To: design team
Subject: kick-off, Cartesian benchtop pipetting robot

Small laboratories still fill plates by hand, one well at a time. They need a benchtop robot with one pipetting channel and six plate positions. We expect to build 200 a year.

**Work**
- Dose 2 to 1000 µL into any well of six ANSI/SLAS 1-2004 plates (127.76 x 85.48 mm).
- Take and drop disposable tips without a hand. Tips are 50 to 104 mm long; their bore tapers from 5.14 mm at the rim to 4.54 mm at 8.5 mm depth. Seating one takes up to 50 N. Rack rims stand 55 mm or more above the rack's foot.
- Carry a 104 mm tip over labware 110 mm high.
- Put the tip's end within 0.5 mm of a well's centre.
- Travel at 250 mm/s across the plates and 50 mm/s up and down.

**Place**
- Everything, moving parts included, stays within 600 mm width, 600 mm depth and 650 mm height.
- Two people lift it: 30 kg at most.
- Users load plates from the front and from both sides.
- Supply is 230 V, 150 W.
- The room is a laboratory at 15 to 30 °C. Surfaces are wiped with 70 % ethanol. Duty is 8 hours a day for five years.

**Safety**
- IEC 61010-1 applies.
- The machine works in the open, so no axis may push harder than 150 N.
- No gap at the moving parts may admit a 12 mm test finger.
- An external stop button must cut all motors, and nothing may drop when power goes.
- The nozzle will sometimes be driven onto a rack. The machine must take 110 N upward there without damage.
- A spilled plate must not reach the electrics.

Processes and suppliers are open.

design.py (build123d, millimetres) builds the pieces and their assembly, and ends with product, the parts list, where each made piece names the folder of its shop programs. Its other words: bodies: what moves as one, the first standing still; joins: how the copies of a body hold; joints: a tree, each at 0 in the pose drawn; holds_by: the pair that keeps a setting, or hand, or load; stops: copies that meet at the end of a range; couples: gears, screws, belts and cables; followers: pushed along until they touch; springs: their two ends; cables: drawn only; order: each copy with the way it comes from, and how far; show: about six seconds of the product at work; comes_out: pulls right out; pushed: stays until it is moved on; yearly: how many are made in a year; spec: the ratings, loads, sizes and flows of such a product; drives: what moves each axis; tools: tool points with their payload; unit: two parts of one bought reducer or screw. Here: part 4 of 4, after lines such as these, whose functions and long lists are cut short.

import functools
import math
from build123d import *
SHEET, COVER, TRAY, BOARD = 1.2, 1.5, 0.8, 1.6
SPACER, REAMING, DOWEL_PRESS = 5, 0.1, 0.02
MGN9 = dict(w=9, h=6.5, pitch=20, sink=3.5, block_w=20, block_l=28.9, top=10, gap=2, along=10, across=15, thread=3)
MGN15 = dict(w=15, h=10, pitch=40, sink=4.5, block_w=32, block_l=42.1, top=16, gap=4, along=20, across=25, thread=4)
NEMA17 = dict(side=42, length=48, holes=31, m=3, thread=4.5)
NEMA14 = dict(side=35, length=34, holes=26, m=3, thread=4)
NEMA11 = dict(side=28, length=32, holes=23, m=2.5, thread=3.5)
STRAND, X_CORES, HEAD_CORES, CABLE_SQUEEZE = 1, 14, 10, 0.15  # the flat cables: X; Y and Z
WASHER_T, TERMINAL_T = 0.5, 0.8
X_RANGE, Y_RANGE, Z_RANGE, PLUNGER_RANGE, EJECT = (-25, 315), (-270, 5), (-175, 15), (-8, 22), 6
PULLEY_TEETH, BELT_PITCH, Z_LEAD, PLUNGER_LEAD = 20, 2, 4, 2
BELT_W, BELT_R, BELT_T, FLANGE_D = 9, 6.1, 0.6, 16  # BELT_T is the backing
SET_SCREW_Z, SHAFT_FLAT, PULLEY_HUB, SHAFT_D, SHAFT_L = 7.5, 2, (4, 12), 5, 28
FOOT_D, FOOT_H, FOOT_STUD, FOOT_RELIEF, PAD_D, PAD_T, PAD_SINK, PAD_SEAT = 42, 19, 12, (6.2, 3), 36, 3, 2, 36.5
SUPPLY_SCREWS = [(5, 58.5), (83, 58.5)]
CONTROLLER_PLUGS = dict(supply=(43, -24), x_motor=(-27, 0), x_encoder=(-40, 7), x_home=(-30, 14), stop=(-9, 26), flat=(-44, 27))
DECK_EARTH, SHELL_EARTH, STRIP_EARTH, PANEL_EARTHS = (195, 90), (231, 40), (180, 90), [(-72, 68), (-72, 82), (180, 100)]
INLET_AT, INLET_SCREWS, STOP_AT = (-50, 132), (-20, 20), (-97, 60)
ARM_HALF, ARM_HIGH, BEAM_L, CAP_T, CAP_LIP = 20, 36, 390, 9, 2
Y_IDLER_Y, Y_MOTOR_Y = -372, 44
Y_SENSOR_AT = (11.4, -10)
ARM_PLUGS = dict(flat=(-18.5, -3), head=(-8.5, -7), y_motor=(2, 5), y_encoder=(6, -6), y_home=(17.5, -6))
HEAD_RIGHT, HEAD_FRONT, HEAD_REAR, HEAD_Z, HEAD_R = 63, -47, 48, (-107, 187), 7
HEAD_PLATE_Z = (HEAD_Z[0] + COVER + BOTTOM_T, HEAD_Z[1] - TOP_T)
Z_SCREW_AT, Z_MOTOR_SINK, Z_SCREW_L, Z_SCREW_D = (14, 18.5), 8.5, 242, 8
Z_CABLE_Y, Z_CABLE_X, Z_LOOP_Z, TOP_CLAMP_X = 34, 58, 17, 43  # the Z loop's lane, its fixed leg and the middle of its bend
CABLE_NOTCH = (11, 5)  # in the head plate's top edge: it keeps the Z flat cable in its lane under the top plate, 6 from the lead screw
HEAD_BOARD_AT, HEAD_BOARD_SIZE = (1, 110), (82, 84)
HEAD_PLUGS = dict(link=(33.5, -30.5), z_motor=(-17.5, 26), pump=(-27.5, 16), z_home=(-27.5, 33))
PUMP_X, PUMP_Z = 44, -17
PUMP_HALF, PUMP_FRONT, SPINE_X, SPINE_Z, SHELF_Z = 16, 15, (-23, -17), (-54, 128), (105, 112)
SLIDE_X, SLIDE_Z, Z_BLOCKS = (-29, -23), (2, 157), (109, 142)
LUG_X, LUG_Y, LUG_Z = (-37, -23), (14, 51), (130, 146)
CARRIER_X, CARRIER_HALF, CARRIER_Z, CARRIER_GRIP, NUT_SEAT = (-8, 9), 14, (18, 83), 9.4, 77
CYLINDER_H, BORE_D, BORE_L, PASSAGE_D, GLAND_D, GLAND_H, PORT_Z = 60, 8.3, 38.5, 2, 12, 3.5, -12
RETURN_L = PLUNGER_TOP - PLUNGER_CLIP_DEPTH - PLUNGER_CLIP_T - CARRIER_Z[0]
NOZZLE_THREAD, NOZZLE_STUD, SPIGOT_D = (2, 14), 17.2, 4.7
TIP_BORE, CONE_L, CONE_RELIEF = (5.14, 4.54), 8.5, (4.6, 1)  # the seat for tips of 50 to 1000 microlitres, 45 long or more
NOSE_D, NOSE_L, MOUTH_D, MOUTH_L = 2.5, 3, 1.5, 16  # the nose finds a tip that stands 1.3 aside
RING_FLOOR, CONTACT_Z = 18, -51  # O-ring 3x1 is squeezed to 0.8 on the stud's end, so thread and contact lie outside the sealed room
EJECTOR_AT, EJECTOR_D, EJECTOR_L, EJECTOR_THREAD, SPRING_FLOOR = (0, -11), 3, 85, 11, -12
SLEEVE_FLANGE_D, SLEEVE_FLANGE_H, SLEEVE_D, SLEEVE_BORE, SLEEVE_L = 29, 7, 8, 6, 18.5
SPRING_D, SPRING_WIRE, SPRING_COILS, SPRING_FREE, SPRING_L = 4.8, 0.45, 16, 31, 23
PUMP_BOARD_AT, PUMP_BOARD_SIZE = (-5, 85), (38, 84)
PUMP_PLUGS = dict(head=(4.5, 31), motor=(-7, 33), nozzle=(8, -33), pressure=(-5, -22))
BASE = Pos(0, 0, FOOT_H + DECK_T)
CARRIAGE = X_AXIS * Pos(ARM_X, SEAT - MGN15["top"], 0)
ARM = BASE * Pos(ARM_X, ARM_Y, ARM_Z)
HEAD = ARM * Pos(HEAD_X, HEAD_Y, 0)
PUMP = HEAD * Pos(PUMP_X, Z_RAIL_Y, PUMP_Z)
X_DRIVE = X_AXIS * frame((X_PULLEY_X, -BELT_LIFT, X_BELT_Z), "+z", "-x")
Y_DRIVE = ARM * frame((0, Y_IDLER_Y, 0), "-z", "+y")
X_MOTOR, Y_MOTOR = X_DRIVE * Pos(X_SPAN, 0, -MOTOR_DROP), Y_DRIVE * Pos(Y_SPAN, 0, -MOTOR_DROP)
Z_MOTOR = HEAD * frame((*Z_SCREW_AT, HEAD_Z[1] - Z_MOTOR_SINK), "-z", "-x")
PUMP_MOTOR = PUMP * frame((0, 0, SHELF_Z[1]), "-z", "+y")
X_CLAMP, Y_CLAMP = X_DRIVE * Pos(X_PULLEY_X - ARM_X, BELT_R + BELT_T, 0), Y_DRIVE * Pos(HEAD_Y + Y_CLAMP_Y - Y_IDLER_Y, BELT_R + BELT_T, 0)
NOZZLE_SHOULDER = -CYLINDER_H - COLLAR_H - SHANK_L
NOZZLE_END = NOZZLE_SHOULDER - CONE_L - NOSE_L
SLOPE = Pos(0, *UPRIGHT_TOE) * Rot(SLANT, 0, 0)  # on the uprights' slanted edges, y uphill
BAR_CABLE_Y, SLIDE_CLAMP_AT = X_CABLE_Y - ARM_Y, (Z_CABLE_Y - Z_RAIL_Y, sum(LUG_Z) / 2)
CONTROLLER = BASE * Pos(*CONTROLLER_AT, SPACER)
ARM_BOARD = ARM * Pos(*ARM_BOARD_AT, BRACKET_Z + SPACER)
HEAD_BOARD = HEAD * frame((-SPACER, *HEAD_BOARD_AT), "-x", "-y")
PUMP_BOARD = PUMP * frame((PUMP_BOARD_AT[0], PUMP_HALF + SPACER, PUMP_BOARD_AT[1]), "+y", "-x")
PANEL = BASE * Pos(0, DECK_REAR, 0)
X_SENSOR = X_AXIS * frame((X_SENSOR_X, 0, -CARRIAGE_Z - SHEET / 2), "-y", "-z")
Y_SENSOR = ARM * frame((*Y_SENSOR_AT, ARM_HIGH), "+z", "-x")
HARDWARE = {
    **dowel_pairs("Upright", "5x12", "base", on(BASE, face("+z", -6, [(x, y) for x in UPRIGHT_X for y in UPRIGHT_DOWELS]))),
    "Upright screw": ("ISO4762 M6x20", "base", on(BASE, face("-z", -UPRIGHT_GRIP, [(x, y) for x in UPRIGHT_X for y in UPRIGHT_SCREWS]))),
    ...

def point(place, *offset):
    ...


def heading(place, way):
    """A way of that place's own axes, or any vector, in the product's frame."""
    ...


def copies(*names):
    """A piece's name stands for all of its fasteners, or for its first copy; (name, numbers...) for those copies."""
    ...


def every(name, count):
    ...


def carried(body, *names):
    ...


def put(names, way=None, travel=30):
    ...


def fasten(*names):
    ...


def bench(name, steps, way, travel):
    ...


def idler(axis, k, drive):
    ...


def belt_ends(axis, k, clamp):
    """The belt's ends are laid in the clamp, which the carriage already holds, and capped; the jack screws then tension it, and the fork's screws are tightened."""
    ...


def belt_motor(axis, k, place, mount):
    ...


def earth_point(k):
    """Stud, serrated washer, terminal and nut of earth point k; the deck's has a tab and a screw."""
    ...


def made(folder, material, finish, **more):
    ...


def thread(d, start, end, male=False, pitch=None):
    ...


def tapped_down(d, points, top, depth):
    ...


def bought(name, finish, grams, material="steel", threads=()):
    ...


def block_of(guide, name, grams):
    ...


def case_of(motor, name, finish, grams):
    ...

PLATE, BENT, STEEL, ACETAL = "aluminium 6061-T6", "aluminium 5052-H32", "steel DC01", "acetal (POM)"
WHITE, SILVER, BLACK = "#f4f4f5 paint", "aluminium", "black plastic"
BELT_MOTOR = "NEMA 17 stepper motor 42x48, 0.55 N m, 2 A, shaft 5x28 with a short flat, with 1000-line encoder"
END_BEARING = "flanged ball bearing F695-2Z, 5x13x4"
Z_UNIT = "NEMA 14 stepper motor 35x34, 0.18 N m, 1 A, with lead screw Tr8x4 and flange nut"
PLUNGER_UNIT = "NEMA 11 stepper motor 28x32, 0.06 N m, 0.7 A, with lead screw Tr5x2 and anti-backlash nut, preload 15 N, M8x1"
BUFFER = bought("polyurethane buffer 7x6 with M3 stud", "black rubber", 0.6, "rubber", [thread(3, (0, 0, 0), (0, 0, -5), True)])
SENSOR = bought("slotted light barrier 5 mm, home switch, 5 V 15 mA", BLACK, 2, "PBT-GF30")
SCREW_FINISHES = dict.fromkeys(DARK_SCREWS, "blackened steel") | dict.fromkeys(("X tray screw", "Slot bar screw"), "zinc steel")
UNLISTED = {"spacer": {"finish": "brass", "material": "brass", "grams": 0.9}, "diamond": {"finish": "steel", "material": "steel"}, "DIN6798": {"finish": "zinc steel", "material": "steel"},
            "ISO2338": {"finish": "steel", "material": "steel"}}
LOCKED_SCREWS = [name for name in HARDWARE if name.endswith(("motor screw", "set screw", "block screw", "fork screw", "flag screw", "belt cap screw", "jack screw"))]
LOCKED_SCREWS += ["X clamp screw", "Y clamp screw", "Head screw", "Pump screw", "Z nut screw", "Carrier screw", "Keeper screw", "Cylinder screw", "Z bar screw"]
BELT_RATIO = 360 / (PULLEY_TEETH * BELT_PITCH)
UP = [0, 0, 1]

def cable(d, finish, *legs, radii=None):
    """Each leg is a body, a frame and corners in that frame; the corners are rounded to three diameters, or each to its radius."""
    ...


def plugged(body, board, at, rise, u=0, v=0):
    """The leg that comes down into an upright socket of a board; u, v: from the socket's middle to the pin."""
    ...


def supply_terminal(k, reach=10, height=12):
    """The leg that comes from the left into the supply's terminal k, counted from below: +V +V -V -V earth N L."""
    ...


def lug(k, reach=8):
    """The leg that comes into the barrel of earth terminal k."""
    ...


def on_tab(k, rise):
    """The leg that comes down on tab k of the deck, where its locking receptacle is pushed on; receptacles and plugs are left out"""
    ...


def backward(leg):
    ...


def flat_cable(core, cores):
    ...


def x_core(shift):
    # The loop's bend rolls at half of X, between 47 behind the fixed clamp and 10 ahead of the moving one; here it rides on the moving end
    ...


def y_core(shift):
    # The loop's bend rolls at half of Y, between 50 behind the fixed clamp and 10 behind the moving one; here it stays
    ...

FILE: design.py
def z_core(shift):
    # The hanging loop has a radius of 15 and falls with half of Z: at the foot of Z its underside is at -86, 13 above the bottom plate. Here its bend stays
    y, lane, moving, top = Z_CABLE_Y + shift, SLIDE_CLAMP_AT[0] + shift, SPINE_X[1] + STRAND / 2, HEAD_PLATE_Z[1] - STRAND / 2
    socket = HEAD_BOARD_AT[0] - HEAD_PLUGS["pump"][0] + shift
    radius, crest, (u, v) = (Z_CABLE_X - PUMP_X - moving) / 2, LUG_Z[1] + 2, PUMP_PLUGS["head"]
    return cable(STRAND, JACKET, backward(plugged("z slide", PUMP_BOARD, (u, v), lane - PUMP_HALF - SPACER, v=-shift)),
                 ("z slide", PUMP, (PUMP_BOARD_AT[0] - u, lane, crest), (moving, lane, crest), (moving, lane, LUG_Z[0])),
                 ("head", HEAD, (PUMP_X + moving, y, Z_LOOP_Z - radius), (Z_CABLE_X, y, Z_LOOP_Z - radius), (Z_CABLE_X, y, top), (-22, y, top), (-22, y, top - 8), (-22, socket, top - 36)),
                 plugged("head", HEAD_BOARD, HEAD_PLUGS["pump"], 17, u=-shift), radii=[*[FOLD] * 4, radius, radius, 8, FOLD, 8, 8, FOLD])


JACKET, GREY, EARTH, FOLD = "#2a2b2d rubber", "grey rubber", "#7fa82e rubber", 3.1 * STRAND
MOTOR_LEADS = [(colour + " rubber", 1.6 * (k - 1.5)) for k, colour in enumerate(("black", "green", "red", "blue"))]
INLET_BACK, NOTCH_FLOOR = SHEET - 26, HEAD_PLATE_Z[1] - CABLE_NOTCH[1]
# Rails: 230 V from the inlet (switch, fuse T3.15 A) to the supply, all on the rear panel and under the mains cover. Earth goes to a stud of its own there, and from the panel to the supply, whose -V is linked to it.
#   The panel, the top strip and the shell each bring one earth lead, which is pushed on the deck's tab from the open rear; the panel's three leads are long enough to hold it 150 away.
#   24 V 6.5 A from the supply to the controller (fuse 5 A); 5 V 1 A and 3.3 V 0.3 A from the controller's converters;
#   VM 24 V behind a MOSFET and a relay in series, which both hang on the loop through the stop socket: a stop button in place of the bridging plug cuts all four drives twice over, and the logic stays on.
#   The relay closes first, without current. The MOSFET follows only when the computer has reset the stop, and charges VM's capacitors with 2 A.
# X motor (2 A): controller U4, own cable. Y motor (2 A): controller U5, X flat cable, arm board, own cable. X and Y encoders and home sensors: 5 V and the controller's inputs, by the same ways.
# Head board: VM (fuse 1.5 A), 24 V (fuse 0.5 A, for its own 5 V and 3.3 V) and RS-485 by the X flat cable, the arm board and the Y flat cable. Z motor (1 A, run at 0.5 A): head board U4. Z home sensor: head board input.
# Plunger motor (0.7 A): head board U5, by the Z flat cable to the pump board. Pressure sensor, nozzle capacitance (by a screened lead) and the plunger's home sensor: pump board, 3.3 V and I2C by that cable,
#   in which three quiet cores lie between the windings and SDA, and a ground between SDA and SCL. No brake, no fan.
# The flat cables are of high-flex grade: 26 AWG (2.2 A each) of 0.05 strands, side by side, for a rolling radius of 10 thicknesses. Each is clamped at both ends of its loop, and ends in two JST PHD plugs.
CABLES = [
    *[cable(2.2, colour, ("base", PANEL, (-43, INLET_BACK, z), (-43, -34, z), (-27, -34, z)), supply_terminal(k)) for colour, k, z in (("brown rubber", 6, 139), ("blue rubber", 5, 129.5))],
    cable(2.2, EARTH, ("base", PANEL, (-49, INLET_BACK, 118), (-49, -34, 118), (-49, -34, PANEL_EARTHS[0][1])), lug(3)),
    cable(2.2, EARTH, backward(lug(4, 30)), ("base", PANEL, (-27, -27, PANEL_EARTHS[1][1]), (-27, -27, 120)), supply_terminal(4)),
    cable(1.5, EARTH, backward(supply_terminal(3, 5.5, 15.5)), supply_terminal(4, 5.5, 15.5)),
    cable(2.2, EARTH, backward(lug(1, 9)), on_tab(0, 200)),
    cable(2.2, EARTH, backward(lug(5, 75)), on_tab(1, 190)),
    cable(2.2, EARTH, backward(lug(2, 12.5)), on_tab(2, SHELL_EARTH[1] - WASHER_T)),
    *[cable(2, colour, backward(supply_terminal(k, 15)), ("base", PANEL, (-68, -12, z), (x, -12, z), (x, -12, 165), (x, -42, 165), (x, -42, SPACER + rise)), plugged("base", CONTROLLER, CONTROLLER_PLUGS["supply"], rise, v=v))
      for colour, k, x, z, rise, v in (("red rubber", 1, -109.5, 94.5, 29, -2), ("black rubber", 2, -106.5, 97.5, 33, 2))],
    cable(2.5, GREY, ("base", PANEL, *[(STOP_AT[0], y, z) for y, z in ((SHEET - 11, STOP_AT[1]), (-19, STOP_AT[1]), (-19, 150), (-38, 150), (-38, 45))]), plugged("base", CONTROLLER, CONTROLLER_PLUGS["stop"], 25)),
    cable(3.5, JACKET, ("base", X_MOTOR, (-25, 0, -41.5)), ("base", BASE, (-168, 38, 71.5), (-168, 63, 71.5)), plugged("base", CONTROLLER, CONTROLLER_PLUGS["x_motor"], 66.5)),
    cable(2.5, GREY, ("base", X_MOTOR, (-18, 0, -53)), ("base", BASE, (-170, 38, 60), (-170, 70, 60)), plugged("base", CONTROLLER, CONTROLLER_PLUGS["x_encoder"], 55)),
    cable(1.5, GREY, ("base", X_SENSOR, (6.7, 6, 6), (18, 6, 6)), ("base", BASE, (-220, 6, 125), (-220, 6, 45), (-220, 77, 45)), plugged("base", CONTROLLER, CONTROLLER_PLUGS["x_home"], 40)),
    *flat_cable(x_core, X_CORES), *flat_cable(y_core, HEAD_CORES), *flat_cable(z_core, HEAD_CORES),
    cable(3.5, JACKET, ("arm", ARM, (4, Y_MOTOR_Y + 25, 58.5)), plugged("arm", ARM_BOARD, ARM_PLUGS["y_motor"], 66.5)),
    cable(2.5, GREY, ("arm", ARM, (11, Y_MOTOR_Y + 18, 70), (11, 71.3, 70), (11, 71.3, 40)), plugged("arm", ARM_BOARD, ARM_PLUGS["y_encoder"], 25)),
    cable(1.5, GREY, ("arm", Y_SENSOR, (0, -3.2, 2)), ("arm", ARM, (Y_SENSOR_AT[0], 12, ARM_HIGH + 2), (22, 12, 70), (22, 71.3, 70)), plugged("arm", ARM_BOARD, ARM_PLUGS["y_home"], 25)),
    *[cable(1.1, colour, ("head", Z_MOTOR, (17.5, 0, -3 - shift)), ("head", HEAD, (-23.5 - shift, Z_SCREW_AT[1], HEAD_Z[1] - Z_MOTOR_SINK + 3 + shift)), plugged("head", HEAD_BOARD, HEAD_PLUGS["z_motor"], 18.5 + shift, v=-shift))
      for colour, shift in MOTOR_LEADS],
    cable(1.5, GREY, ("head", HEAD, (12.5, Z_CABLE_Y, 160.2), (12.5, Z_CABLE_Y, NOTCH_FLOOR + 1.5), (-17.5, Z_CABLE_Y, NOTCH_FLOOR + 1.5)), plugged("head", HEAD_BOARD, HEAD_PLUGS["z_home"], 12.5)),
    *[cable(1.1, colour, ("z slide", PUMP, (2 - shift, 14, 142), (2 - shift, 38, 142)), plugged("z slide", PUMP_BOARD, PUMP_PLUGS["motor"], 17, u=shift)) for colour, shift in MOTOR_LEADS],
    # The nozzle's lead is coaxial; its screen ends at the socket only, on the driven shield
    cable(1.8, JACKET, ("z slide", PUMP, (0, PUMP_HALF + 2, CONTACT_Z), (0, 27, CONTACT_Z), (-13, 36, -20)), plugged("z slide", PUMP_BOARD, PUMP_PLUGS["nozzle"], 15)),
    cable(3.5, "clear", ("z slide", PUMP, (0, PUMP_HALF + 3, PORT_Z), (0, 33, PORT_Z), (0, 33, 25), (0, 39.2, 45)), plugged("z slide", PUMP_BOARD, PUMP_PLUGS["pressure"], 18.2), radii=[10.5] * 4),  # air tube to the pressure sensor
]

product = {
    "name": "Cartesian benchtop pipetting robot",
    "yearly": 200,
    "pieces": {
        "Deck": made("deck", PLATE, "#a9abae aluminium"),
        "Foot": made("foot", "stainless steel 303", "stainless steel", threads=[thread(8, (0, 0, FOOT_RELIEF[1]), (0, 0, FOOT_STUD), True)]),
        "Upright": made("upright", PLATE, SILVER),
        "Drip shield": made("drip_shield", BENT, SILVER),
        "Housing shell": made("housing_shell", STEEL, WHITE),
        "Slot bar": made("slot_bar", PLATE, SILVER),
        "Top strip": made("top_strip", STEEL, WHITE),
        "Rear panel": made("rear_panel", STEEL, WHITE),
        "Mains cover": made("mains_cover", BENT, SILVER),
        "X cable tray": made("x_cable_tray", "stainless steel 304", "stainless steel"),
        "Cable clamp": made("cable_clamp", ACETAL, BLACK),
        "Small cable clamp": made("small_cable_clamp", PLATE, "black anodised aluminium"),
        "X rail plate": made("x_rail_plate", PLATE, SILVER),
        "X motor plate": made("x_motor_plate", PLATE, SILVER),
        "X carriage": made("x_carriage", PLATE, SILVER),
        "X stop": made("x_stop", PLATE, SILVER),
        "X flag": made("x_flag", STEEL, "zinc steel"),
        "Idler fork": made("idler_fork", PLATE, SILVER),
        "X tension block": made("x_tension_block", PLATE, SILVER),
        "Idler wheel": made("idler_wheel", PLATE, SILVER),
        "Belt clamp": made("belt_clamp", PLATE, SILVER),
        "Belt cap": made("belt_cap", PLATE, SILVER),
        "Arm beam": made("arm_beam", PLATE, WHITE),
        "Arm end cap": made("arm_end_cap", PLATE, WHITE),
        "Arm cover": made("arm_cover", BENT, WHITE),
        "Y cable tray": made("y_cable_tray", BENT, WHITE),
        "Y motor bracket": made("y_motor_bracket", PLATE, SILVER),
        "X cable bar": made("x_cable_bar", PLATE, SILVER),
        "Root cover": made("root_cover", BENT, WHITE),
        "Root lid": made("root_lid", BENT, WHITE),
        "Y carriage": made("y_carriage", PLATE, SILVER),
        "Head plate": made("head_plate", PLATE, "black anodised aluminium"),
        "Top plate": made("top_plate", PLATE, WHITE),
        "Bottom plate": made("bottom_plate", PLATE, SILVER),
        "Front cover": made("front_cover", BENT, WHITE),
        "Back cover": made("back_cover", BENT, WHITE),
        "Head rear plate": made("head_rear_plate", BENT, WHITE),
        "Y cable bracket": made("y_cable_bracket", STEEL, "zinc steel"),
        "Y flag": made("y_flag", STEEL, "zinc steel"),
        "Z stop": made("z_stop", PLATE, SILVER),
        "Z slide": made("z_slide", PLATE, SILVER),
        "Z cable bar": made("z_cable_bar", PLATE, SILVER),
        "Z flag": made("z_flag", STEEL, "zinc steel"),
        "Pump frame": made("pump_frame", PLATE, SILVER),
        "Pump shroud": made("pump_shroud", "PA12", BLACK),
        "Plunger carrier": made("plunger_carrier", PLATE, SILVER, threads=[thread(8, (0, 0, NUT_SEAT), (0, 0, NUT_SEAT - 10.5), pitch=1)]),
        "Plunger keeper": made("plunger_keeper", "stainless steel 304", "stainless steel"),
        "Plunger": made("plunger", "stainless steel 316", "stainless steel"),
        "Plunger spring": made("plunger_spring", "stainless steel 304", "stainless steel"),
        "Cylinder": made("cylinder", ACETAL, BLACK, threads=[thread(6, (0, 0, NOZZLE_THREAD[0] - CYLINDER_H), (0, 0, NOZZLE_THREAD[1] + 1.5 - CYLINDER_H))]),
        "Seal retainer": made("seal_retainer", ACETAL, BLACK),
        "Nozzle": made("nozzle", "stainless steel 316", "stainless steel", threads=[thread(6, (0, 0, NOZZLE_THREAD[0]), (0, 0, NOZZLE_THREAD[1]), True)]),
        "Ejector sleeve": made("ejector_sleeve", ACETAL, BLACK, threads=tapped_down(EJECTOR_D, [EJECTOR_AT], 0, SLEEVE_FLANGE_H)),
        "Ejector rod": made("ejector_rod", "stainless steel 303", "stainless steel", threads=[thread(3, (0, 0, EJECTOR_THREAD - EJECTOR_L), (0, 0, -EJECTOR_L), True)]),
        "Ejector spring": made("ejector_spring", "stainless steel 304", "stainless steel"),
        "Controller board": made("controller_board", "FR4", "green plastic"),
        "Arm board": made("arm_board", "FR4", "green plastic"),
        "Head board": made("head_board", "FR4", "green plastic"),
        "Pump board": made("pump_board", "FR4", "green plastic"),
        "Foot pad": bought("self-adhesive rubber pad 36x3", "black rubber", 4, "rubber"),
        "Housing seal": bought("self-adhesive closed-cell foam strip 6x4, cut to 467", "black rubber", 2, "foam"),
        "Power supply": bought("enclosed power supply 230 V to 24 V 6.5 A 150 W, 159x97x30", "zinc steel", 480, threads=[thread(3, (*p, 0), (*p, 4)) for p in SUPPLY_SCREWS]),
        "Mains inlet": bought("IEC C14 inlet 250 V 10 A with two-pole switch and fuse T3.15 A", BLACK, 35, "PA6-GF30"),
        "Stop socket": bought("M12 panel socket, 2 poles, 30 V 4 A, for a latching stop button", "chrome", 9, "brass", [thread(12, (0, 0, 0), (0, 0, -11), True, 1), thread(12, (0, 0, 2), (0, 0, 9), True, 1)]),
        "Stop plug": bought("M12 bridging plug, 2 poles, 30 V 4 A", "chrome", 8, "brass", [thread(12, (0, 0, 2), (0, 0, 9.5), False, 1)]),
        "Socket nut": bought("panel nut M12x1", "chrome", 2, "brass", [thread(12, (0, 0, 0), (0, 0, 3), False, 1)]),
        "Earth terminal": bought("ring terminal M4 for 1.5 mm2", "brass", 1, "copper"),
        "Earth tab": bought("earthing tab for M4, three tabs 6.3x0.8", "brass", 3, "brass"),
        "Grommet": bought("rubber grommet for a hole of 12, bore 9", "black rubber", 0.5, "rubber"),
        "Slot grommet": bought("oblong rubber grommet for a slot of 23x9", "black rubber", 0.7, "rubber"),
        "X rail": bought("MGN15 profile rail 440", "steel", 465),
        "X block": block_of(MGN15, "MGN15C block, light preload", 59),
        "Y rail": bought("MGN9 profile rail 355", "steel", 135),
        "Y block": block_of(MGN9, "MGN9C block, light preload", 16),
        "Z rail": bought("MGN9 profile rail 255", "steel", 97),
        "Z block": block_of(MGN9, "MGN9C block, light preload", 16),
        "Plunger rail": bought("MGN9 profile rail 75", "steel", 28),
        "Plunger block": block_of(MGN9, "MGN9C block, light preload", 16),
        "X motor": case_of(NEMA17, BELT_MOTOR, "black paint", 320),
        "X motor rotor": bought(BELT_MOTOR, "steel", 100),
        "Y motor": case_of(NEMA17, BELT_MOTOR, "black paint", 320),
        "Y motor rotor": bought(BELT_MOTOR, "steel", 100),
        "Drive pulley": bought("GT2 pulley, 20 teeth, bore 5, for a 9 mm belt", SILVER, 7, "aluminium", [thread(3, (FLANGE_D / 2, 0, SET_SCREW_Z), (2.5, 0, SET_SCREW_Z))]),
        "X belt": bought("GT2 toothed belt 9 mm, 2 mm pitch, cut to 860", "black rubber", 11, "rubber"),  # both belts are open and toothed, with their ends in the clamp; drawn closed and smooth
        "Y belt": bought("GT2 toothed belt 9 mm, 2 mm pitch, cut to 872", "black rubber", 11, "rubber"),
        "Bearing inner ring": {"bought": "BEARING 684"},
        "Bearing outer ring": {"bought": "BEARING 684"},
        "End bearing inner ring": bought(END_BEARING, "steel", 0.6),
        "End bearing outer ring": bought(END_BEARING, "steel", 2.2),
        "Idler shim": bought("bearing shim 4x5.6x0.5", "steel", 0.05),
        "Bearing spacer": bought("bearing spacer sleeve 4x5.6x3", "steel", 0.3),
        "X buffer": BUFFER, "Y buffer": BUFFER, "Z buffer": BUFFER,
        "X home sensor": SENSOR, "Y home sensor": SENSOR, "Z home sensor": SENSOR,
        "Z motor": case_of(NEMA14, Z_UNIT, "#8e8f91 paint", 140),
        "Z lead screw": bought(Z_UNIT, "stainless steel", 122),
        "Z nut": bought(Z_UNIT, BLACK, 4, ACETAL),
        "Plunger motor": case_of(NEMA11, PLUNGER_UNIT, "black paint", 85),
        "Plunger lead screw": bought(PLUNGER_UNIT, "stainless steel", 32),
        "Plunger nut": bought(PLUNGER_UNIT, "brass", 6, "brass", [thread(8, (0, 0, 0), (0, 0, -9), True, 1)]),
        "Plunger home sensor": bought("slotted light barrier 3 mm for a board, 6.4x4.2x5.4, aperture 0.4, 3.3 V 10 mA", BLACK, 0.2, "PBT-GF30"),
        "Plunger seal": bought("lip seal for a rod, FKM, 8x12x3.5, packed with PFPE grease", "black rubber", 0.4, "rubber FKM"),
        "Nozzle O-ring": {"bought": "ORING 3x1", "material": "rubber FKM"},
        "Pressure barb": bought("M3 barb with sealing washer, for 2 mm tube", "chrome", 0.7, "brass", [thread(3, (0, 0, 0), (0, 0, -6), True)]),
        "Nozzle contact": bought("screw-in spring contact M3x13 with solder cup", "brass", 0.6, "brass", [thread(3, (0, 0, 0), (0, 0, -6.5), True)]),
        "Pipette tip": bought("conductive pipette tip, slim, 300 microlitres, 104 long", "#1c1c1e plastic", 0.5, "PP"),
        **{name: {"bought": size + ", with thread lock" * (name in LOCKED_SCREWS)} | ({"finish": SCREW_FINISHES[name]} if name in SCREW_FINISHES else {}) | UNLISTED.get(size.split()[0], {})
           for name, (size, _, _) in HARDWARE.items()},
    },
    "bodies": {
        "base": copies("Deck"),
        "x pulley": carried("x pulley", "X motor rotor", ("Drive pulley", 1), ("End bearing inner ring", 1)),
        "x idler": copies(("Idler wheel", 1), ("Bearing outer ring", 1, 2)),
        "arm": carried("arm", every("X block", 4), "X carriage", "X flag", ("Belt clamp", 1), ("Belt cap", 1), "Arm beam", "Arm end cap", "Arm cover", "Y cable tray", "Y motor bracket", "X cable bar", "Root cover", "Root lid",
                       "Arm board", "Y home sensor", ("Cable clamp", 2), ("Small cable clamp", 1), every("Y rail", 2), "Y motor", ("End bearing outer ring", 2), "Y belt", ("Idler fork", 2), ("Bearing inner ring", 3, 4), ("Idler shim", 3, 4), ("Bearing spacer", 2)),
        "y pulley": carried("y pulley", "Y motor rotor", ("Drive pulley", 2), ("End bearing inner ring", 2)),
        "y idler": copies(("Idler wheel", 2), ("Bearing outer ring", 3, 4)),
        "head": carried("head", every("Y block", 4), "Y carriage", ("Belt clamp", 2), ("Belt cap", 2), every("Y buffer", 2), "Head plate", "Top plate", "Bottom plate", "Front cover", "Back cover", "Head rear plate", "Y cable bracket",
                        "Y flag", ("Small cable clamp", 2, 3), "Head board", "Z rail", every("Z stop", 2), every("Z buffer", 2), "Z home sensor", "Z motor"),
        "z screw": copies("Z lead screw"),
        "z slide": carried("z slide", every("Z block", 2), "Z slide", "Z nut", "Z flag", "Pump frame", "Plunger motor", "Plunger rail", "Cylinder", "Plunger seal", "Seal retainer", "Nozzle O-ring",
                           "Nozzle", "Pressure barb", "Nozzle contact", "Ejector spring", "Pump board", "Plunger home sensor", "Pump shroud", "Z cable bar", ("Small cable clamp", 4)),
        "plunger screw": copies("Plunger lead screw"),
        "plunger": carried("plunger", "Plunger block", "Plunger carrier", "Plunger nut", "Plunger keeper", "Plunger spring"),
        "piston": carried("piston", "Plunger"),
        "ejector": carried("ejector", "Ejector rod", "Ejector sleeve"),
        "tip": copies("Pipette tip"),
    },
    "joins": [
        *([pad, foot, "glue"] for pad, foot in zip(copies(every("Foot pad", 4)), copies(every("Foot", 4)))),
        *([pin, holder, "press"] for name, holder in (("Upright", "Deck-1"), ("Arm", "Arm beam-1"), ("Head", "Y carriage-1"), ("Top plate", "Head plate-1"), ("Pump", "Z slide-1"), ("Cylinder", "Pump frame-1"))
          for pin in copies(f"{name} dowel", f"{name} diamond pin")),
        *([pin, holder, "press"] for pins, holder in (("Rail plate dowel", "Upright-1"), ("Rail plate diamond pin", "Upright-2"), ("X idler pin", "Idler fork-1"), ("Y idler pin", "Idler fork-2"),
                                                      ("Clamp clinch nut", "Top strip-1"), ("Strip clinch nut", "Top strip-1"), ("Shell clinch nut", "Housing shell-1"), ("Inlet clinch nut", "Rear panel-1"),
                                                      ("Head clinch nut", "Head rear plate-1"), (("Earth stud", 1), "Top strip-1"), (("Earth stud", 2), "Housing shell-1"), (("Earth stud", 3, 4, 5), "Rear panel-1"),
                                                      ("Mains cover stud", "Rear panel-1"), ("Bracket clinch nut", "Y cable bracket-1"), ("Cylinder insert", "Cylinder-1"), ("Retainer insert", "Cylinder-1"))
          for pin in copies(pins)),
        *([f"Bearing outer ring-{k}", f"Idler wheel-{(k + 1) // 2}", "press"] for k in (1, 2, 3, 4)),
        ["End bearing outer ring-1", "X motor plate-1", "press"], ["End bearing inner ring-1", "X motor rotor-1", "glue"],
        ["End bearing outer ring-2", "Y motor bracket-1", "press"], ["End bearing inner ring-2", "Y motor rotor-1", "glue"],
        ["Plunger home sensor-1", "Pump board-1", "solder"], ["Housing seal-1", "Deck-1", "glue"],
    ],

    "joints": [
        {"name": "x", "type": "slide", "on": "base", "moves": "arm", "at": point(CARRIAGE), "axis": [1, 0, 0], "range": X_RANGE},
        {"name": "y", "type": "slide", "on": "arm", "moves": "head", "at": point(HEAD), "axis": [0, 1, 0], "range": Y_RANGE},
        {"name": "z", "type": "slide", "on": "head", "moves": "z slide", "at": point(PUMP, SLIDE_X[0], 0, sum(Z_BLOCKS) / 2), "axis": UP, "range": Z_RANGE},
        {"name": "plunger", "type": "slide", "on": "z slide", "moves": "plunger", "at": point(PUMP), "axis": UP, "range": PLUNGER_RANGE},
        {"name": "piston", "type": "slide", "on": "z slide", "moves": "piston", "at": point(PUMP), "axis": UP, "range": PLUNGER_RANGE},
        {"name": "eject", "type": "slide", "on": "z slide", "moves": "ejector", "at": point(PUMP, *EJECTOR_AT, 0), "axis": UP, "range": [-EJECT, 0]},
        {"name": "tip", "type": "slide", "on": "z slide", "moves": "tip", "at": point(PUMP, 0, 0, NOZZLE_SHOULDER), "axis": UP, "range": [-CONE_L - NOSE_L - 3, 0], "comes_out": True, "holds_by": ["Pipette tip-1", "Nozzle-1"]},
        {"name": "x motor", "type": "hinge", "on": "base", "moves": "x pulley", "at": point(X_MOTOR), "axis": UP},
        {"name": "x idler", "type": "hinge", "on": "base", "moves": "x idler", "at": point(X_DRIVE), "axis": UP},
        {"name": "y motor", "type": "hinge", "on": "arm", "moves": "y pulley", "at": point(Y_MOTOR), "axis": UP},
        {"name": "y idler", "type": "hinge", "on": "arm", "moves": "y idler", "at": point(Y_DRIVE), "axis": UP},
        {"name": "z motor", "type": "hinge", "on": "head", "moves": "z screw", "at": point(Z_MOTOR), "axis": UP},
        {"name": "plunger motor", "type": "hinge", "on": "z slide", "moves": "plunger screw", "at": point(PUMP_MOTOR), "axis": UP},
    ],
    "couples": [
        {"follows": "x motor", "drive": "x", "ratio": BELT_RATIO, "between": ["Drive pulley-1", "Belt clamp-1"], "belt": "X belt-1"},
        {"follows": "x idler", "drive": "x motor", "between": ["Idler wheel-1", "Drive pulley-1"], "belt": "X belt-1"},
        {"follows": "y motor", "drive": "y", "ratio": BELT_RATIO, "between": ["Drive pulley-2", "Belt clamp-2"], "belt": "Y belt-1"},
        {"follows": "y idler", "drive": "y motor", "between": ["Idler wheel-2", "Drive pulley-2"], "belt": "Y belt-1"},
        {"follows": "z motor", "drive": "z", "ratio": -360 / Z_LEAD, "between": ["Z lead screw-1", "Z nut-1"], "unit": True},
        {"follows": "plunger motor", "drive": "plunger", "ratio": -360 / PLUNGER_LEAD, "between": ["Plunger lead screw-1", "Plunger nut-1"], "unit": True},
    ],
    "followers": [{"joint": "piston", "between": ["Plunger-1", "Plunger carrier-1"], "toward": 1}, {"joint": "eject", "between": ["Ejector rod-1", "Plunger keeper-1"], "toward": 1},
                  {"joint": "tip", "between": ["Pipette tip-1", "Ejector sleeve-1"], "pushed": True}],
    "stops": [{"joint": "eject", "at": 0, "between": ["Ejector sleeve-1", "Nozzle-1"]}],
    "springs": [{"copy": "Ejector spring-1", "from": ["z slide", point(PUMP, *EJECTOR_AT, SPRING_FLOOR)], "to": ["ejector", point(PUMP, *EJECTOR_AT, SPRING_FLOOR + SPRING_L)]},
                {"copy": "Plunger spring-1", "from": ["plunger", point(PUMP, 0, 0, CARRIER_Z[0])], "to": ["piston", point(PUMP, 0, 0, CARRIER_Z[0] + RETURN_L)]}],
    "drives": [
        {"joint": "x", "by": ["X motor-1", "X motor rotor-1"], "rated": 50, "peak": 80, "speed": 300},
        {"joint": "y", "by": ["Y motor-1", "Y motor rotor-1"], "rated": 50, "peak": 80, "speed": 300},
        {"joint": "z", "by": ["Z motor-1", "Z lead screw-1"], "rated": 50, "peak": 56, "speed": 60},  # at half the motor's current and 40 % efficiency
        {"joint": "plunger", "by": ["Plunger motor-1", "Plunger lead screw-1"], "rated": 40, "peak": 60, "speed": 10},
    ],
    "tools": [{"on": "Nozzle-1", "at": point(PUMP, 0, 0, NOZZLE_END), "payload_kg": 0.002}],
    "cables": CABLES,
    "order": [
        put("Deck"),
        put(every("Foot", 4), "-z", 15), put(every("Foot pad", 4), "-z", 10), put("Housing seal", "+z", 10),
        *fasten("Upright dowel", "Upright diamond pin"), put(every("Upright", 2), "+z", 20), *fasten("Upright screw", "Rail plate dowel", "Rail plate diamond pin"),
        *fasten("Controller spacer"), put("Controller board", "+z", 20), *fasten("Controller screw"), *earth_point(1), put("Drip shield", heading(SLOPE, "+z"), 20), *fasten("Shield screw"),
        *bench("X axis", [
            put("X rail plate"), put(every("X rail", 2), "-y", 15), *fasten("X rail screw"),
            put(("X block", 3, 4), "-x", 130), put(("X block", 1, 2), "-x", 80),
            *bench("X motor", belt_motor("X", 1, X_MOTOR, "X motor plate"), "-z", 30), *fasten("X motor plate screw"),
            *idler("X", 1, X_DRIVE), put("X tension block", "-y", 20), *fasten("Tension block screw"),
            put(every("X stop", 2), "-y", 20), *fasten("X stop screw"), put(("X buffer", 1), "+x", 8), put(("X buffer", 2), "-x", 8),
            put("X home sensor", "-y", 15), *fasten("X sensor screw")], "-y", 70),
        *fasten("Rail plate screw"),
        *bench("X carriage", [put("X carriage"), put("X flag", "-z", 10), *fasten("X flag screw"), put(("Belt clamp", 1), "+y", 10), *fasten("X clamp screw")], "-y", 30), *fasten("X block screw"), *belt_ends("X", 1, X_CLAMP),
        # clinch nuts and studs are pressed in before their sheet is painted; here they stand with its other fittings
        *bench("top strip", [put("Top strip"), *fasten("Clamp clinch nut", "Strip clinch nut"), *earth_point(2), put("Slot grommet", "+z", 6)], "+z", 30),
        put("X cable tray", "+z", 10), *fasten("X tray screw"),
        *bench("arm", [
            put("Arm beam"), *fasten("Arm dowel", "Arm diamond pin"), put(every("Y rail", 2), "+x", 20), *fasten("Y rail screw"),
            put(("Y block", 3, 4), "-y", 350), put(("Y block", 1, 2), "-y", 310),
            *idler("Y", 2, Y_DRIVE),
            put("Y cable tray", "+z", 10), *fasten("Y tray screw"), put(("Small cable clamp", 1), "+z", 10), *fasten("Tray clamp screw"),
            put("Y home sensor", "+z", 15), *fasten("Y sensor screw")], "-y", 20),
        *fasten("Arm screw"),
        *bench("Y motor", [*belt_motor("Y", 2, Y_MOTOR, "Y motor bracket"), put("X cable bar", "-z", 10), *fasten("Cable bar screw"), put(("Cable clamp", 2), "-z", 10), *fasten("Bar clamp screw")], "+y", 30),
        *fasten("Y bracket screw", "Arm board spacer"), put("Arm board", "+z", 15), *fasten("Arm board screw"), put(("Cable clamp", 1), "+z", 10), *fasten("Cable clamp screw"),
        *bench("Y carriage", [put("Y carriage"), *fasten("Head dowel", "Head diamond pin"), put(("Y buffer", 1), "-y", 8), put(("Y buffer", 2), "+y", 8), put(("Belt clamp", 2), "-x", 10), *fasten("Y clamp screw")], "+x", 25),
        *fasten("Y block screw"), *belt_ends("Y", 2, Y_CLAMP),
        put("Root lid", "-x", 65), *fasten("Root lid screw"), put("Root cover", "+x", 60), *fasten("Root cover screw"),
        put("Slot bar", "+x", 100),
        {"group": "shell", "steps": [put("Housing shell"), *fasten("Shell clinch nut"), *earth_point(3)]}, put("@shell") | {"path": [[0, 0, 1.5], [0, -500, 0]]}, *fasten("Right shell screw", "Left shell screw", "Slot bar screw"),
        *bench("rear panel", [
            put("Rear panel"), *fasten("Inlet clinch nut"), put("Mains cover stud", "+y", 12), *earth_point(4), *earth_point(5), *earth_point(6), put("Mains inlet", "+y", 30), *fasten("Inlet screw"),
            put("Power supply", "-y", 20), *fasten("Supply screw"), *bench("mains cover", [put("Mains cover"), put("Grommet", "-x", 6)], "-y", 45), *fasten("Mains cover nut"),
            put("Stop socket", "+y", 15), put("Socket nut", "-y", 12), put("Stop plug", "+y", 12)], "+y", 60),
        *fasten("Rear panel screw"),
        *bench("head plate", [
            put("Head plate"), *fasten("Top plate dowel", "Top plate diamond pin"), put("Z rail", "+x", 15), *fasten("Z rail screw"), put(("Z block", 1), "+z", 90), put(("Z block", 2), "+z", 55),
            put("Z home sensor", "+x", 15), *fasten("Z sensor screw"),
            *bench("Z slide", [put("Z slide"), *fasten("Pump dowel", "Pump diamond pin"), put("Z nut", "+z", 20), *fasten("Z nut screw"),
                               put("Z flag", "+y", 10), *fasten("Z flag screw"), put("Z cable bar", "+x", 10), *fasten("Z bar screw")], "+x", 30), *fasten("Z block screw"),
            # The lead screw is wound into the nut as the top plate comes down, and the nut centres itself on it before its screws get their last quarter turn.
            *bench("Z motor", [put("Top plate"), put(["Z motor", "Z lead screw"], "+z", 255), *fasten("Z motor screw"), put(("Small cable clamp", 3), "-z", 10), *fasten("Top clamp screw")], "+z", 260),
            *fasten("Top plate screw"), put(("Small cable clamp", 4), "+x", 10), *fasten("Slide clamp screw"), put("Bottom plate", "-z", 15), *fasten("Bottom plate screw"),
            *bench("lower Z stop", [put(("Z stop", 1)), put(("Z buffer", 1), "+z", 8)], "+x", 30), *bench("upper Z stop", [put(("Z stop", 2)), put(("Z buffer", 2), "-z", 8)], "+x", 30), *fasten("Z stop screw"),
            *fasten("Head board spacer"), put("Head board", "-x", 15), *fasten("Head board screw"),
            *bench("rear plate", [put("Head rear plate"), *fasten("Head clinch nut")], "+y", 25), *fasten("Rear plate screw"), put("Y flag", "-x", 15), *fasten("Y flag screw")], "+x", 50),
        *fasten("Head screw"),
        *bench("cable bracket", [put("Y cable bracket"), *fasten("Bracket clinch nut"), put(("Small cable clamp", 2), "-z", 10), *fasten("Bracket clamp screw")], "-x", 40), *fasten("Cable bracket screw"),
        *bench("pump", [
            put("Pump frame"), put("Plunger rail", "+x", 15), *fasten("Pump rail screw"),
            put(["Plunger motor", "Plunger lead screw", "Plunger nut"], "+z", 60), *fasten("Pump motor screw"), put("Plunger block", "-z", 130),
            *bench("carrier", [put("Plunger carrier"), *bench("plunger", [put("Plunger"), put("Plunger clip", "-x", 12)], "-z", 20), put("Plunger spring", "-z", 60), put("Plunger keeper", "-z", 50), *fasten("Keeper screw")], "-z", 35),
            *fasten("Carrier screw"),
            *bench("cylinder", [
                put("Cylinder"), *fasten("Cylinder insert", "Retainer insert"), put("Plunger seal", "+z", 8), put("Seal retainer", "+z", 8), *fasten("Retainer screw"),
                put("Nozzle O-ring", "-z", 20), put("Nozzle", "-z", 20), put("Pressure barb", "+y", 8), put("Nozzle contact", "+y", 15),
                *bench("ejector", [put("Ejector rod"), put("Ejector nut", "-z", 12), put("Ejector sleeve", "-z", 10)], "-z", 87), put("Ejector spring", "+z", 30), put("Ejector clip", "-y", 6)], "-z", 70),
            put("Cylinder dowel", "-x", 15), put("Cylinder diamond pin", "-x", 15), *fasten("Cylinder screw", "Pump board spacer"),
            *bench("pump board", [put("Pump board"), put("Plunger home sensor", "-y", 10)], "+y", 15), *fasten("Pump board screw")], "+x", 60),
        *fasten("Pump screw"), put("Pump shroud", "-z", 210), *fasten("Shroud screw"),
        put("Arm cover", "-y", 380), put("Arm end cap", "-y", 15), *fasten("End cap screw", "Arm cover screw"),
        put("Back cover") | {"path": [[0, 0, 2], [0, -100, 0], [70, 0, 0]]}, *fasten("Back cover screw", "Chin screw"),
        put("Front cover", "+x", 60), *fasten("Front cover screw", "Tab screw"),
        put("Pipette tip", "-z", 15),
    ],
    "show": [
        {"move": {"x": 52.5, "y": -26.5}, "seconds": 0.4},
        {"move": {"z": -113}, "seconds": 2},
        {"move": {"plunger": 6}, "seconds": 0.7},
        {"move": {"z": -65}, "seconds": 0.9},
        {"move": {"x": 238.5, "y": -249.5}, "seconds": 1},
        {"move": {"z": -113}, "seconds": 0.9},
        {"move": {"plunger": -2}, "seconds": 0.9},
        {"move": {"z": 0, "plunger": 0}, "seconds": 2},
        {"move": {"x": 0, "y": 0}, "seconds": 1.1},
    ],
    "spec": {"grams": 21000, "size": [482, 507, 571], "volts": 230, "watts": 150,
             "loads": [{"on": "Nozzle-1", "newtons": 110, "way": UP, "at": point(PUMP, 0, 0, NOZZLE_SHOULDER)}],  # Z stalls on a tip rack
             "flows": [{"of": "air", "bar": 0.3, "in": point(PUMP, 0, 0, 2 - BORE_L), "out": point(PUMP, 0, 0, NOZZLE_END + 1), "bore": 1}]},
}
